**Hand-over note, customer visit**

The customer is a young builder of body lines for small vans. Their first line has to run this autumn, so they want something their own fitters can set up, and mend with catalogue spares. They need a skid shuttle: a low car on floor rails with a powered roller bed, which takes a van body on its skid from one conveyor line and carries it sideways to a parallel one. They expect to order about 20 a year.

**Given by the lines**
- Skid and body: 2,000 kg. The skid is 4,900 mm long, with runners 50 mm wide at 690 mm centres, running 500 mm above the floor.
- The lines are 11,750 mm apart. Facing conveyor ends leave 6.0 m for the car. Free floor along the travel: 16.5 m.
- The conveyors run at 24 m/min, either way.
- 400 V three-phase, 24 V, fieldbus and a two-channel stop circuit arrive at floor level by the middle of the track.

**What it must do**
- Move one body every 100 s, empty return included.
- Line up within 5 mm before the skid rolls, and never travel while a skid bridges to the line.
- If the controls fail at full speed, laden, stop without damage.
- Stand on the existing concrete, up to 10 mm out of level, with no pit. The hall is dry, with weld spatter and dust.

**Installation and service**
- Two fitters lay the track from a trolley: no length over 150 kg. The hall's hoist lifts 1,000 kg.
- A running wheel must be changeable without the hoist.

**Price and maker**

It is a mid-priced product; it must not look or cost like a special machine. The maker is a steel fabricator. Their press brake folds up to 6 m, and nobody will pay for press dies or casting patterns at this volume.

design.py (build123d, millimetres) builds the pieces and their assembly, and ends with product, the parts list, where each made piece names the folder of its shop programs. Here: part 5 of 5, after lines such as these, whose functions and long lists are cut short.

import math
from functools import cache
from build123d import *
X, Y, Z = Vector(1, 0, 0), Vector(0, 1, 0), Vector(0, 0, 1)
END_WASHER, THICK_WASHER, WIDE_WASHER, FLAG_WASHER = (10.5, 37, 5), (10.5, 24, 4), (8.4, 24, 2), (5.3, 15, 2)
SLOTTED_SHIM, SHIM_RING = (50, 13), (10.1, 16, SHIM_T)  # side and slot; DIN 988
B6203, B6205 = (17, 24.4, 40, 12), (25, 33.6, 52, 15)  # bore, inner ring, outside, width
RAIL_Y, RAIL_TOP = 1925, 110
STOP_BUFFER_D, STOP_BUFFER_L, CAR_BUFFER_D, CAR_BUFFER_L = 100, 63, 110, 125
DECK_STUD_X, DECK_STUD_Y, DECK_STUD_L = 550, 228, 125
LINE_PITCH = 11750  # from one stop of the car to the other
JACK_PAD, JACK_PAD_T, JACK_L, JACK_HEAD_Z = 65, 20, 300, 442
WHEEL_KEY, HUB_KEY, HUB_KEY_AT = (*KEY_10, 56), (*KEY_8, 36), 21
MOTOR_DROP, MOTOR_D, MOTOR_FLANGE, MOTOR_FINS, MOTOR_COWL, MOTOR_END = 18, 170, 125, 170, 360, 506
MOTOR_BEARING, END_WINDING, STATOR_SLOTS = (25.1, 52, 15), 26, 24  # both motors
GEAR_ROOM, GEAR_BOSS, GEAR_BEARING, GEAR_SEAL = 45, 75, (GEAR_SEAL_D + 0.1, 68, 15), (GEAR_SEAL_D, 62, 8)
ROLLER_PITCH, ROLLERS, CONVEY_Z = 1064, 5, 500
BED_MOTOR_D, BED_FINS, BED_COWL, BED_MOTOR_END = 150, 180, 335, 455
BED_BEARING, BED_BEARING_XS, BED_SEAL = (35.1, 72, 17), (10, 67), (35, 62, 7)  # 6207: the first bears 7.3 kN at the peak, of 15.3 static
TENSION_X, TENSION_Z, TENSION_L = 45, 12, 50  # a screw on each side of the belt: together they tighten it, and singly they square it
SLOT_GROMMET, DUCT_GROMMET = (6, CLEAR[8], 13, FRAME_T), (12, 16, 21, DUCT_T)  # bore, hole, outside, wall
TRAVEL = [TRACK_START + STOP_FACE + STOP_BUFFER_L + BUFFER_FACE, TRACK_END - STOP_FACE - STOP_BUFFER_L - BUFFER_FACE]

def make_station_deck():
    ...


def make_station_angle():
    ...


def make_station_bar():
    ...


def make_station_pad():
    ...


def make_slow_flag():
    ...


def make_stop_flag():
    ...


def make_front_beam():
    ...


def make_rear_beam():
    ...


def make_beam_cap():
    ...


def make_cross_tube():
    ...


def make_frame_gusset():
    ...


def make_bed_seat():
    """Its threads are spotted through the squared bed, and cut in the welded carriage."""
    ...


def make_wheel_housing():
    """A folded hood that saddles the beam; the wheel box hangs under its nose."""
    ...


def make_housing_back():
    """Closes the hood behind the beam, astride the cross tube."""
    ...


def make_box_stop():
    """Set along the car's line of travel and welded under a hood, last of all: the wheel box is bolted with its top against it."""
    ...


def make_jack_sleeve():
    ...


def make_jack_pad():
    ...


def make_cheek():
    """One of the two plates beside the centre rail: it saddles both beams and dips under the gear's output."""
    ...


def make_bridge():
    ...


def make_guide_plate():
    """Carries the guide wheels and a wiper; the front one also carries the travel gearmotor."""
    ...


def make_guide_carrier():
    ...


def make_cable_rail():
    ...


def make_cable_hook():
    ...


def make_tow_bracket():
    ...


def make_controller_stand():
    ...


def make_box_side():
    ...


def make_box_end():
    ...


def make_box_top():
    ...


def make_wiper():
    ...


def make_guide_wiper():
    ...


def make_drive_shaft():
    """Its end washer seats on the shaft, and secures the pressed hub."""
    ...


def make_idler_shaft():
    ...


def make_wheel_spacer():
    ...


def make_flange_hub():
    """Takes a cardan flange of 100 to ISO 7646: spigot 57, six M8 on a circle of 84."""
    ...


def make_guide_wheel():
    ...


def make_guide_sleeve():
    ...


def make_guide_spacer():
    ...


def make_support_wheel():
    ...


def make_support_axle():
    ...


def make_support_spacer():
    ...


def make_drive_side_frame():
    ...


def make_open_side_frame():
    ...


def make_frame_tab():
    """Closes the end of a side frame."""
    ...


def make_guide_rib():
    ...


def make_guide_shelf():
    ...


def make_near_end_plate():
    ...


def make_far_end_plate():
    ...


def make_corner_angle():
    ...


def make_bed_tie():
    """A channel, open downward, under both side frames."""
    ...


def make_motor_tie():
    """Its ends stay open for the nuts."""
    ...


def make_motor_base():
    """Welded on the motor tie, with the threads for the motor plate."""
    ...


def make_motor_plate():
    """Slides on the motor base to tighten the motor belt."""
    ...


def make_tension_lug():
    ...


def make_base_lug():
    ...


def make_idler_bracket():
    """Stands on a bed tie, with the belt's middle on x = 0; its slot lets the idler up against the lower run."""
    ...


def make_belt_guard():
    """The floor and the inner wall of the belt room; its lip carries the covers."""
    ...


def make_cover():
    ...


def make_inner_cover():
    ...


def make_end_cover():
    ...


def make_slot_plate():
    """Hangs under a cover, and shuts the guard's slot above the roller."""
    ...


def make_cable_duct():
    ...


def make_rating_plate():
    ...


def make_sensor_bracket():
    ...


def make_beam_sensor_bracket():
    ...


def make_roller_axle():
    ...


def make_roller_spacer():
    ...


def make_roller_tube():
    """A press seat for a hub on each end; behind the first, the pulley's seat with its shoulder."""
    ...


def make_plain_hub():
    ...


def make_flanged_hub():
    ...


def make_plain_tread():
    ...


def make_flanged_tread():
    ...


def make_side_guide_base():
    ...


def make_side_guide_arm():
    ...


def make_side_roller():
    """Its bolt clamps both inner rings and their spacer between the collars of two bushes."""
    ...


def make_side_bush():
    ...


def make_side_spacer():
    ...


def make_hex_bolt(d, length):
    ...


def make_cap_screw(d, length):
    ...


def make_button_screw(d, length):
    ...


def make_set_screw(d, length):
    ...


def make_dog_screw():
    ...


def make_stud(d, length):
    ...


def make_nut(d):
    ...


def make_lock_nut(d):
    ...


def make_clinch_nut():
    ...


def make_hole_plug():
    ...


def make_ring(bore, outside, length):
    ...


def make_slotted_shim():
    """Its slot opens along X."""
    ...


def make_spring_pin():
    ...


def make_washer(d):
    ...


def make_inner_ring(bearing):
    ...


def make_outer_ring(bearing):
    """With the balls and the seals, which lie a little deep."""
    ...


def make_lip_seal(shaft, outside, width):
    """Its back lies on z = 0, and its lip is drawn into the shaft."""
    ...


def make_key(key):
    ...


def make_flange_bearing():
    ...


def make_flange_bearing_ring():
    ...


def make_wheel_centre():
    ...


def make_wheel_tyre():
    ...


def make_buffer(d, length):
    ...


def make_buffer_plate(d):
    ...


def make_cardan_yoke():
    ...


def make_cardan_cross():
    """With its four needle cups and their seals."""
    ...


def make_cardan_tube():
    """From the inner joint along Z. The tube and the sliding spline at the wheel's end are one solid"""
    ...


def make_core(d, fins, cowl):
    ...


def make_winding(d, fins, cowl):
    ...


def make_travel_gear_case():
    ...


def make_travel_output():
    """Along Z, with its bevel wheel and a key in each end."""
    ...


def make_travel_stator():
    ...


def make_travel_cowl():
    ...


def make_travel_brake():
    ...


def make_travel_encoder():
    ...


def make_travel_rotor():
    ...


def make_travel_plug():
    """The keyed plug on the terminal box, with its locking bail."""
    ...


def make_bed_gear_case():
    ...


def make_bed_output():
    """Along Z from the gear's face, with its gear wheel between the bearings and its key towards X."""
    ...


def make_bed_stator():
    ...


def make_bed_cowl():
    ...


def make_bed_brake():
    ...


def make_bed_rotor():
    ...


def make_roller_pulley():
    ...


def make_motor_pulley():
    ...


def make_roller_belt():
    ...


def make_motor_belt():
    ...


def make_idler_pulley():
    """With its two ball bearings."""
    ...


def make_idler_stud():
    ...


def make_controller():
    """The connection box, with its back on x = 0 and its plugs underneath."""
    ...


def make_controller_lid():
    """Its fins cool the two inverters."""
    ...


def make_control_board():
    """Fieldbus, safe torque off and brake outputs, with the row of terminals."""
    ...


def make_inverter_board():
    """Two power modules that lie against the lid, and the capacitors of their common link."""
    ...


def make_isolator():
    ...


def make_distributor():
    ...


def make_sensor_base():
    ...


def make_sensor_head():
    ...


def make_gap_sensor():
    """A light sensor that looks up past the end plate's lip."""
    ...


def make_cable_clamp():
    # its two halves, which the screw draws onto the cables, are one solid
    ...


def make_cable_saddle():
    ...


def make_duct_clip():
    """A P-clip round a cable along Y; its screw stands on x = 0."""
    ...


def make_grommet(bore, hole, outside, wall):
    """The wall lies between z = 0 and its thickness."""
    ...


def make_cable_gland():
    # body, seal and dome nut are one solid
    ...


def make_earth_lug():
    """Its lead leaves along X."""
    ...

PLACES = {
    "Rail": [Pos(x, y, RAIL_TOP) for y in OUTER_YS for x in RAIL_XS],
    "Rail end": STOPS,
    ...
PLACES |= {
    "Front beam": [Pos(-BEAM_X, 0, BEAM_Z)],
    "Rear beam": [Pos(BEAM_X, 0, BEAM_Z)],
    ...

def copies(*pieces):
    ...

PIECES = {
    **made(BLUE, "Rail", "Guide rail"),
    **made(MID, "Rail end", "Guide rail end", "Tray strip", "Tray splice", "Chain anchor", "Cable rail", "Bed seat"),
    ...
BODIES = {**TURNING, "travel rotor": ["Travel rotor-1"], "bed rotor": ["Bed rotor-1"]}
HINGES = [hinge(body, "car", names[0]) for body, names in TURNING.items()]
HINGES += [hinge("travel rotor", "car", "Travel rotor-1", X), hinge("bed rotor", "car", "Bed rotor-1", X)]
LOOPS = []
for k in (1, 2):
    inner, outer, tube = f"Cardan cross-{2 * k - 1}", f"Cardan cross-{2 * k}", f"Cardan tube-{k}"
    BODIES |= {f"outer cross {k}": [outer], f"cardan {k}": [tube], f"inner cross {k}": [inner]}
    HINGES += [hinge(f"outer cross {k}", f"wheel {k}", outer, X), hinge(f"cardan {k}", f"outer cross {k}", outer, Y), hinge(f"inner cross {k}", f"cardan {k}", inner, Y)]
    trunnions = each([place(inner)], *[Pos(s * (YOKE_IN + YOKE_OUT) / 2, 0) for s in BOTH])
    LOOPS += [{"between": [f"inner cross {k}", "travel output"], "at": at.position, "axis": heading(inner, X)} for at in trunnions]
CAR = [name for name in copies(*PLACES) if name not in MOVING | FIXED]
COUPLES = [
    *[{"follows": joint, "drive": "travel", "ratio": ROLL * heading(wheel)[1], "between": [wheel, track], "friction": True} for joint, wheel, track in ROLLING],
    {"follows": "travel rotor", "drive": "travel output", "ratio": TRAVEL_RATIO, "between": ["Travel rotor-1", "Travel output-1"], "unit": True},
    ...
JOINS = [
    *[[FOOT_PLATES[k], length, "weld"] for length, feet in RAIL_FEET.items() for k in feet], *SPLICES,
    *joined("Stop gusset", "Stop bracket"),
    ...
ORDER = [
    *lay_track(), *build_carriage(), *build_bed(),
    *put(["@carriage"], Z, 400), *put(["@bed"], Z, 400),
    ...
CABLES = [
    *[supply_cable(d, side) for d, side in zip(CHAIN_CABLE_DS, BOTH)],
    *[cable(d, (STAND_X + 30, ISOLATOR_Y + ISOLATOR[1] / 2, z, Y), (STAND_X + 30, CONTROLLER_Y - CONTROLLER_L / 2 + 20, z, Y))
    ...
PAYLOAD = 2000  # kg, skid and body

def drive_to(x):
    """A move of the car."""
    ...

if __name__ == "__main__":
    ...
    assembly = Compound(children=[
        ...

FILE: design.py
        *[at * make_station_pad() for at in PLACES["Station pad"]],  # Station pad
        *[at * make_stud(12, DECK_STUD_L) for at in PLACES["Station stud"]],  # Station stud
        *[at * make_nut(12) for at in PLACES["Station nut"]],  # Station nut
        *[at * make_station_bar() for at in PLACES["Station bar"]],  # Station bar
        *[at * make_station_angle() for at in PLACES["Station angle"]],  # Station angle
        *[at * make_station_deck() for at in PLACES["Station deck"]],  # Station deck
        *[at * make_button_screw(5, 10) for at in PLACES["Deck screw"]],  # Deck screw
        *[at * make_slow_flag() for at in PLACES["Slow flag"]],  # Slow flag
        *[at * make_stop_flag() for at in PLACES["Stop flag"]],  # Stop flag
        *[at * make_stop_flag() for at in PLACES["Code flag"]],  # Code flag
        *[at * make_stop_flag() for at in PLACES["Limit flag"]],  # Limit flag
        *[at * make_button_screw(5, 30) for at in PLACES["Flag screw"]],  # Flag screw
        *[at * make_ring(*FLAG_WASHER) for at in PLACES["Flag washer"]],  # Flag washer
        *[at * make_front_beam() for at in PLACES["Front beam"]],  # Front beam
        *[at * make_rear_beam() for at in PLACES["Rear beam"]],  # Rear beam
        *[at * make_beam_cap() for at in PLACES["Beam cap"]],  # Beam cap
        *[at * make_cross_tube() for at in PLACES["Cross tube"]],  # Cross tube
        *[at * make_frame_gusset() for at in PLACES["Frame gusset"]],  # Frame gusset
        *[at * make_bed_seat() for at in PLACES["Bed seat"]],  # Bed seat
        *[at * make_wheel_housing() for at in PLACES["Wheel housing"]],  # Wheel housing
        *[at * make_housing_back() for at in PLACES["Housing back"]],  # Housing back
        *[at * make_box_stop() for at in PLACES["Box stop"]],  # Box stop
        *[at * make_cheek() for at in PLACES["Cheek"]],  # Cheek
        *[at * make_bridge() for at in PLACES["Bridge"]],  # Bridge
        *[at * make_guide_plate() for at in PLACES["Guide plate"]],  # Guide plate
        *[at * make_jack_sleeve() for at in PLACES["Jack sleeve"]],  # Jack sleeve
        *[at * make_jack_pad() for at in PLACES["Jack pad"]],  # Jack pad
        *[at * make_nut(16) for at in PLACES["Jack nut"]],  # Jack nut
        *[at * make_hex_bolt(16, JACK_L) for at in PLACES["Jack screw"]],  # Jack screw
        *[at * make_cable_rail() for at in PLACES["Cable rail"]],  # Cable rail
        *[at * make_cable_hook() for at in PLACES["Cable hook"]],  # Cable hook
        *[at * make_tow_bracket() for at in PLACES["Tow bracket"]],  # Tow bracket
        *[at * make_cap_screw(6, 12) for at in PLACES["Tow screw"]],  # Tow screw
        *[at * make_box_side() for at in PLACES["Box side"]],  # Box side
        *[at * make_box_end() for at in PLACES["Box end"]],  # Box end
        *[at * make_box_top() for at in PLACES["Box top"]],  # Box top
        *[at * make_washer(16) for at in PLACES["Box washer"]],  # Box washer
        *[at * make_hex_bolt(16, 30) for at in PLACES["Box bolt"]],  # Box bolt
        *[at * make_wheel_centre() for at in PLACES["Wheel centre"]],  # Wheel centre
        *[at * make_wheel_tyre() for at in PLACES["Wheel tyre"]],  # Wheel tyre
        *[at * make_drive_shaft() for at in PLACES["Drive shaft"]],  # Drive shaft
        *[at * make_idler_shaft() for at in PLACES["Idler shaft"]],  # Idler shaft
        *[at * make_key(WHEEL_KEY) for at in PLACES["Wheel key"]],  # Wheel key
        *[at * make_wheel_spacer() for at in PLACES["Wheel spacer"]],  # Wheel spacer
        *[at * make_flange_bearing() for at in PLACES["Flange bearing"]],  # Flange bearing
        *[at * make_flange_bearing_ring() for at in PLACES["Flange bearing ring"]],  # Flange bearing ring
        *[at * make_set_screw(6, 6) for at in PLACES["Grub screw"]],  # Grub screw
        *[at * make_hex_bolt(14, 30) for at in PLACES["Bearing bolt"]],  # Bearing bolt
        *[at * make_spring_pin() for at in PLACES["Bearing pin"]],  # Bearing pin
        *[at * make_buffer(CAR_BUFFER_D, CAR_BUFFER_L) for at in PLACES["Car buffer"]],  # Car buffer
        *[at * make_buffer_plate(CAR_BUFFER_D) for at in PLACES["Car buffer plate"]],  # Car buffer plate
        *[at * make_wiper() for at in PLACES["Wiper"]],  # Wiper
        *[at * make_guide_wiper() for at in PLACES["Guide wiper"]],  # Guide wiper
        *[at * make_ring(*WIDE_WASHER) for at in PLACES["Wiper washer"]],  # Wiper washer
        *[at * make_button_screw(8, 25) for at in PLACES["Wiper screw"]],  # Wiper screw
        *[at * make_guide_carrier() for at in PLACES["Guide carrier"]],  # Guide carrier
        *[at * make_washer(10) for at in PLACES["Carrier washer"]],  # Carrier washer
        *[at * make_hex_bolt(10, 30) for at in PLACES["Carrier bolt"]],  # Carrier bolt
        *[at * make_guide_wheel() for at in PLACES["Guide wheel"]],  # Guide wheel
        *[at * make_inner_ring(B6203) for at in PLACES["Guide bearing inner"]],  # Guide bearing inner
        *[at * make_outer_ring(B6203) for at in PLACES["Guide bearing outer"]],  # Guide bearing outer
        *[at * make_guide_spacer() for at in PLACES["Guide spacer"]],  # Guide spacer
        *[at * make_guide_sleeve() for at in PLACES["Guide sleeve"]],  # Guide sleeve
        *[at * make_ring(*THICK_WASHER) for at in PLACES["Guide washer"]],  # Guide washer
        *[at * make_hex_bolt(10, 80) for at in PLACES["Guide bolt"]],  # Guide bolt
        *[at * make_support_wheel() for at in PLACES["Support wheel"]],  # Support wheel
        *[at * make_support_axle() for at in PLACES["Support axle"]],  # Support axle
        *[at * make_inner_ring(B6205) for at in PLACES["Support bearing inner"]],  # Support bearing inner
        *[at * make_outer_ring(B6205) for at in PLACES["Support bearing outer"]],  # Support bearing outer
        *[at * make_support_spacer() for at in PLACES["Support spacer"]],  # Support spacer
        *[at * make_slotted_shim() for at in PLACES["Support shim"]],  # Support shim
        *[at * make_hex_bolt(12, 30) for at in PLACES["Support bolt"]],  # Support bolt
        *[at * make_travel_gear_case() for at in PLACES["Travel gear case"]],  # Travel gear case
        *[at * make_travel_output() for at in PLACES["Travel output"]],  # Travel output
        *[at * make_ring(*GEAR_BEARING) for at in PLACES["Travel gear bearing"]],  # Travel gear bearing
        *[at * make_lip_seal(*GEAR_SEAL) for at in PLACES["Travel gear seal"]],  # Travel gear seal
        *[at * make_travel_stator() for at in PLACES["Travel stator"]],  # Travel stator
        *[at * make_core(MOTOR_D, MOTOR_FINS, MOTOR_COWL) for at in PLACES["Travel core"]],  # Travel core
        *[at * make_winding(MOTOR_D, MOTOR_FINS, MOTOR_COWL) for at in PLACES["Travel winding"]],  # Travel winding
        *[at * make_ring(*MOTOR_BEARING) for at in PLACES["Travel motor bearing"]],  # Travel motor bearing
        *[at * make_travel_rotor() for at in PLACES["Travel rotor"]],  # Travel rotor
        *[at * make_travel_brake() for at in PLACES["Travel brake"]],  # Travel brake
        *[at * make_travel_encoder() for at in PLACES["Travel encoder"]],  # Travel encoder
        *[at * make_travel_cowl() for at in PLACES["Travel cowl"]],  # Travel cowl
        *[at * make_travel_plug() for at in PLACES["Travel plug"]],  # Travel plug
        *[at * make_cap_screw(10, 25) for at in PLACES["Gear screw"]],  # Gear screw
        *[at * make_flange_hub() for at in PLACES["Flange hub"]],  # Flange hub
        *[at * make_key(HUB_KEY) for at in PLACES["Hub key"]],  # Hub key
        *[at * make_ring(*END_WASHER) for at in PLACES["Hub washer"]],  # Hub washer
        *[at * make_hex_bolt(10, 25) for at in PLACES["Hub bolt"]],  # Hub bolt
        *[at * make_cardan_yoke() for at in PLACES["Cardan yoke"]],  # Cardan yoke
        *[at * make_cardan_cross() for at in PLACES["Cardan cross"]],  # Cardan cross
        *[at * make_cardan_tube() for at in PLACES["Cardan tube"]],  # Cardan tube
        *[at * make_cap_screw(8, 20) for at in PLACES["Cardan screw"]],  # Cardan screw
        *[at * make_drive_side_frame() for at in PLACES["Drive side frame"]],  # Drive side frame
        *[at * make_open_side_frame() for at in PLACES["Open side frame"]],  # Open side frame
        *[at * make_frame_tab() for at in PLACES["Frame tab"]],  # Frame tab
        *[at * make_guide_rib() for at in PLACES["Guide rib"]],  # Guide rib
        *[at * make_guide_shelf() for at in PLACES["Guide shelf"]],  # Guide shelf
        *[at * make_near_end_plate() for at in PLACES["Near end plate"]],  # Near end plate
        *[at * make_far_end_plate() for at in PLACES["Far end plate"]],  # Far end plate
        *[at * make_corner_angle() for at in PLACES["Corner angle"]],  # Corner angle
        *[at * make_button_screw(8, 16) for at in PLACES["Corner screw"]],  # Corner screw
        *[at * make_hex_bolt(8, 16) for at in PLACES["Corner bolt"]],  # Corner bolt
        *[at * make_bed_tie() for at in PLACES["Bed tie"]],  # Bed tie
        *[at * make_motor_tie() for at in PLACES["Motor tie"]],  # Motor tie
        *[at * make_cap_screw(10, 25) for at in PLACES["Tie screw"]],  # Tie screw
        *[at * make_lock_nut(10) for at in PLACES["Tie nut"]],  # Tie nut
        *[at * make_cap_screw(10, 25) for at in PLACES["Seat screw"]],  # Seat screw
        *[at * make_motor_base() for at in PLACES["Motor base"]],  # Motor base
        *[at * make_motor_plate() for at in PLACES["Motor plate"]],  # Motor plate
        *[at * make_ring(*THICK_WASHER) for at in PLACES["Motor plate washer"]],  # Motor plate washer
        *[at * make_hex_bolt(10, 25) for at in PLACES["Motor plate bolt"]],  # Motor plate bolt
        *[at * make_tension_lug() for at in PLACES["Tension lug"]],  # Tension lug
        *[at * make_base_lug() for at in PLACES["Base lug"]],  # Base lug
        *[at * make_hex_bolt(8, TENSION_L) for at in PLACES["Tension screw"]],  # Tension screw
        *[at * make_nut(8) for at in PLACES["Tension nut"]],  # Tension nut
        *[at * make_bed_gear_case() for at in PLACES["Bed gear case"]],  # Bed gear case
        *[at * make_bed_output() for at in PLACES["Bed output"]],  # Bed output
        *[at * make_ring(*BED_BEARING) for at in PLACES["Bed gear bearing"]],  # Bed gear bearing
        *[at * make_lip_seal(*BED_SEAL) for at in PLACES["Bed gear seal"]],  # Bed gear seal
        *[at * make_bed_stator() for at in PLACES["Bed stator"]],  # Bed stator
        *[at * make_core(BED_MOTOR_D, BED_FINS, BED_COWL) for at in PLACES["Bed core"]],  # Bed core
        *[at * make_winding(BED_MOTOR_D, BED_FINS, BED_COWL) for at in PLACES["Bed winding"]],  # Bed winding
        *[at * make_ring(*MOTOR_BEARING) for at in PLACES["Bed motor bearing"]],  # Bed motor bearing
        *[at * make_bed_rotor() for at in PLACES["Bed rotor"]],  # Bed rotor
        *[at * make_bed_brake() for at in PLACES["Bed brake"]],  # Bed brake
        *[at * make_bed_cowl() for at in PLACES["Bed cowl"]],  # Bed cowl
        *[at * make_cap_screw(8, 20) for at in PLACES["Bed gear screw"]],  # Bed gear screw
        *[at * make_motor_pulley() for at in PLACES["Motor pulley"]],  # Motor pulley
        *[at * make_ring(*END_WASHER) for at in PLACES["Motor pulley washer"]],  # Motor pulley washer
        *[at * make_hex_bolt(10, 25) for at in PLACES["Motor pulley screw"]],  # Motor pulley screw
        *[at * make_motor_belt() for at in PLACES["Motor belt"]],  # Motor belt
        *[at * make_roller_belt() for at in PLACES["Roller belt"]],  # Roller belt
        *[at * make_idler_bracket() for at in PLACES["Idler bracket"]],  # Idler bracket
        *[at * make_cap_screw(8, 25) for at in PLACES["Idler screw"]],  # Idler screw
        *[at * make_lock_nut(8) for at in PLACES["Idler foot nut"]],  # Idler foot nut
        *[at * make_idler_pulley() for at in PLACES["Idler pulley"]],  # Idler pulley
        *[at * make_idler_stud() for at in PLACES["Idler stud"]],  # Idler stud
        *[at * make_washer(12) for at in PLACES["Idler washer"]],  # Idler washer
        *[at * make_lock_nut(12) for at in PLACES["Idler nut"]],  # Idler nut
        *[at * make_roller_tube() for at in PLACES["Roller tube"]],  # Roller tube
        *[at * make_roller_axle() for at in PLACES["Roller axle"]],  # Roller axle
        *[at * make_roller_pulley() for at in PLACES["Roller pulley"]],  # Roller pulley
        *[at * make_dog_screw() for at in PLACES["Pulley screw"]],  # Pulley screw
        *[at * make_plain_hub() for at in PLACES["Plain hub"]],  # Plain hub
        *[at * make_plain_tread() for at in PLACES["Plain tread"]],  # Plain tread
        *[at * make_flanged_hub() for at in PLACES["Flanged hub"]],  # Flanged hub
        *[at * make_flanged_tread() for at in PLACES["Flanged tread"]],  # Flanged tread
        *[at * make_inner_ring(B6205) for at in PLACES["Roller bearing inner"]],  # Roller bearing inner
        *[at * make_outer_ring(B6205) for at in PLACES["Roller bearing outer"]],  # Roller bearing outer
        *[at * make_roller_spacer() for at in PLACES["Roller spacer"]],  # Roller spacer
        *[at * make_slotted_shim() for at in PLACES["Axle shim"]],  # Axle shim
        *[at * make_washer(12) for at in PLACES["Axle washer"]],  # Axle washer
        *[at * make_hex_bolt(12, 30) for at in PLACES["Axle bolt"]],  # Axle bolt
        *[at * make_belt_guard() for at in PLACES["Belt guard"]],  # Belt guard
        *[at * make_clinch_nut() for at in PLACES["Clinch nut"]],  # Clinch nut
        *[at * make_button_screw(5, 8) for at in PLACES["Guard screw"]],  # Guard screw
        *[at * make_cover() for at in PLACES["Cover"]],  # Cover
        *[at * make_inner_cover() for at in PLACES["Inner cover"]],  # Inner cover
        *[at * make_end_cover() for at in PLACES["End cover"]],  # End cover
        *[at * make_slot_plate() for at in PLACES["Slot plate"]],  # Slot plate
        *[at * make_hole_plug() for at in PLACES["Hole plug"]],  # Hole plug
        *[at * make_button_screw(5, 8) for at in PLACES["Cover screw"]],  # Cover screw
        *[at * make_cable_duct() for at in PLACES["Cable duct"]],  # Cable duct
        *[at * make_button_screw(5, 8) for at in PLACES["Duct screw"]],  # Duct screw
        *[at * make_rating_plate() for at in PLACES["Rating plate"]],  # Rating plate
        *[at * make_side_guide_base() for at in PLACES["Side guide base"]],  # Side guide base
        *[at * make_side_guide_arm() for at in PLACES["Side guide arm"]],  # Side guide arm
        *[at * make_side_roller() for at in PLACES["Side roller"]],  # Side roller
        *[at * make_inner_ring(B6203) for at in PLACES["Side bearing inner"]],  # Side bearing inner
        *[at * make_outer_ring(B6203) for at in PLACES["Side bearing outer"]],  # Side bearing outer
        *[at * make_side_spacer() for at in PLACES["Side spacer"]],  # Side spacer
        *[at * make_side_bush() for at in PLACES["Side bush"]],  # Side bush
        *[at * make_ring(*SHIM_RING) for at in PLACES["Side shim"]],  # Side shim
        *[at * make_washer(10) for at in PLACES["Side pin washer"]],  # Side pin washer
        *[at * make_hex_bolt(10, 100) for at in PLACES["Side pin bolt"]],  # Side pin bolt
        *[at * make_washer(8) for at in PLACES["Side guide washer"]],  # Side guide washer
        *[at * make_button_screw(8, 20) for at in PLACES["Side guide screw"]],  # Side guide screw
        *[at * make_sensor_bracket() for at in PLACES["Sensor bracket"]],  # Sensor bracket
        *[at * make_beam_sensor_bracket() for at in PLACES["Beam sensor bracket"]],  # Beam sensor bracket
        *[at * make_sensor_base() for at in PLACES["Sensor base"]],  # Sensor base
        *[at * make_sensor_head() for at in PLACES["Sensor head"]],  # Sensor head
        *[at * make_gap_sensor() for at in PLACES["Gap sensor"]],  # Gap sensor
        *[at * make_cap_screw(5, 35) for at in PLACES["Sensor screw"]],  # Sensor screw
        *[at * make_cap_screw(8, 20) for at in PLACES["Bracket screw"]],  # Bracket screw
        *[at * make_cap_screw(5, 12) for at in PLACES["Beam bracket screw"]],  # Beam bracket screw
        *[at * make_lock_nut(8) for at in PLACES["Bracket nut"]],  # Bracket nut
        *[at * make_controller_stand() for at in PLACES["Controller stand"]],  # Controller stand
        *[at * make_cap_screw(5, 12) for at in PLACES["Stand bolt"]],  # Stand bolt
        *[at * make_controller() for at in PLACES["Controller"]],  # Controller
        *[at * make_controller_lid() for at in PLACES["Controller lid"]],  # Controller lid
        *[at * make_control_board() for at in PLACES["Control board"]],  # Control board
        *[at * make_inverter_board() for at in PLACES["Inverter board"]],  # Inverter board
        *[at * make_isolator() for at in PLACES["Isolator"]],  # Isolator
        *[at * make_cap_screw(5, 12) for at in PLACES["Controller screw"]],  # Controller screw
        *[at * make_distributor() for at in PLACES["Distributor"]],  # Distributor
        *[at * make_cap_screw(5, 35) for at in PLACES["Distributor screw"]],  # Distributor screw
        *[at * make_cable_clamp() for at in PLACES["Cable clamp"]],  # Cable clamp
        *[at * make_button_screw(5, 20) for at in PLACES["Clamp screw"]],  # Clamp screw
        *[at * make_cable_saddle() for at in PLACES["Cable saddle"]],  # Cable saddle
        *[at * make_button_screw(5, 30) for at in PLACES["Saddle screw"]],  # Saddle screw
        *[at * make_grommet(*SLOT_GROMMET) for at in PLACES["Slot grommet"]],  # Slot grommet
        *[at * make_cable_gland() for at in PLACES["Cable gland"]],  # Cable gland
        *[at * make_grommet(*DUCT_GROMMET) for at in PLACES["Duct grommet"]],  # Duct grommet
        *[at * make_duct_clip() for at in PLACES["Duct clip"]],  # Duct clip
        *[at * make_cap_screw(5, 12) for at in PLACES["Clip screw"]],  # Clip screw
        *[at * make_lock_nut(5) for at in PLACES["Clip nut"]],  # Clip nut
        *[at * make_earth_lug() for at in PLACES["Earth lug"]],  # Earth lug
        *[at * make_washer(5) for at in PLACES["Earth washer"]],  # Earth washer
        *[at * make_cap_screw(5, 10) for at in PLACES["Earth screw"]],  # Earth screw
    ])

    product = {
        "name": "Skid shuttle car with roller bed on three floor rails",
        "yearly": 20,
        "pieces": PIECES,
        "bodies": {"track": [], "car": CAR, **BODIES},
        "joins": JOINS,
        "joints": [{"name": "travel", "type": "slide", "on": "track", "moves": "car", "at": [0, 0, RAIL_TOP], "axis": X, "range": TRAVEL, "lifts_off": True}, *HINGES],
        "stops": [{"joint": "travel", "at": TRAVEL[0], "between": ["Car buffer-1", "Stop buffer-1"]},
                  {"joint": "travel", "at": TRAVEL[1], "between": ["Car buffer-3", "Stop buffer-2"]}],
        "loops": LOOPS,
        "couples": COUPLES,
        "slings": [["Energy chain-1", "track", "car"]],
        "drives": [
            # 10.1 N m x 27 x 0.95 through the cardan shafts to two wheels of 180, at 53 rpm; the inverter gives 1.5 times that.
            # 3100 kg need 1700 N to roll and to speed up at 0.4 m/s2; the two tyres grip with 4200 N, and the brake holds 3000 N.
            # At that rate the car is down to its creep in 305 of the 462 from the slow flag to the stop flag
            {"joint": "travel", "by": ["Travel stator-1", "Travel rotor-1"], "rated": 2850, "peak": 4250, "speed": 495, "brake": True},
            # 5.1 N m x 23 x 0.95, at 61 rpm: 24 m/min on the treads. The laden skid needs 87 N m to roll and to speed up at 0.5 m/s2
            {"joint": "conveying", "by": ["Bed stator-1", "Bed rotor-1"], "rated": 110, "peak": 165, "speed": 365, "brake": True},
        ],
        "tools": [{"on": "Roller axle-3", "at": [0, 0, CONVEY_Z], "payload_kg": PAYLOAD}],  # the skid lies on all ten treads
        "carries": [{"on": copies("Plain tread", "Flanged tread"), "newtons": PAYLOAD * 9.81}],
        "cables": CABLES,
        "order": ORDER,
        "show": [
            {"move": {"conveying": 1440}, "seconds": 1.5}, {"move": drive_to(LINE_PITCH), "seconds": 3},
            {"move": {"conveying": 2880}, "seconds": 1.5}, {"move": drive_to(0), "seconds": 2.5},
        ],
        "stands": False,
        # anchored to the concrete; the site's anchors in the holes of strips and pads are left out
        "mounted": copies("Anchor stud", "Floor plate", "Guide floor plate", "Tray strip", "Chain anchor", "Station pad"),
        "spec": {"grams": 3200000, "volts": 400, "watts": 2250,  # the mass is an estimate from the steel sections
                 "loads": [{"on": "Stop buffer plate-1", "newtons": 7200, "way": -X}]},
    }
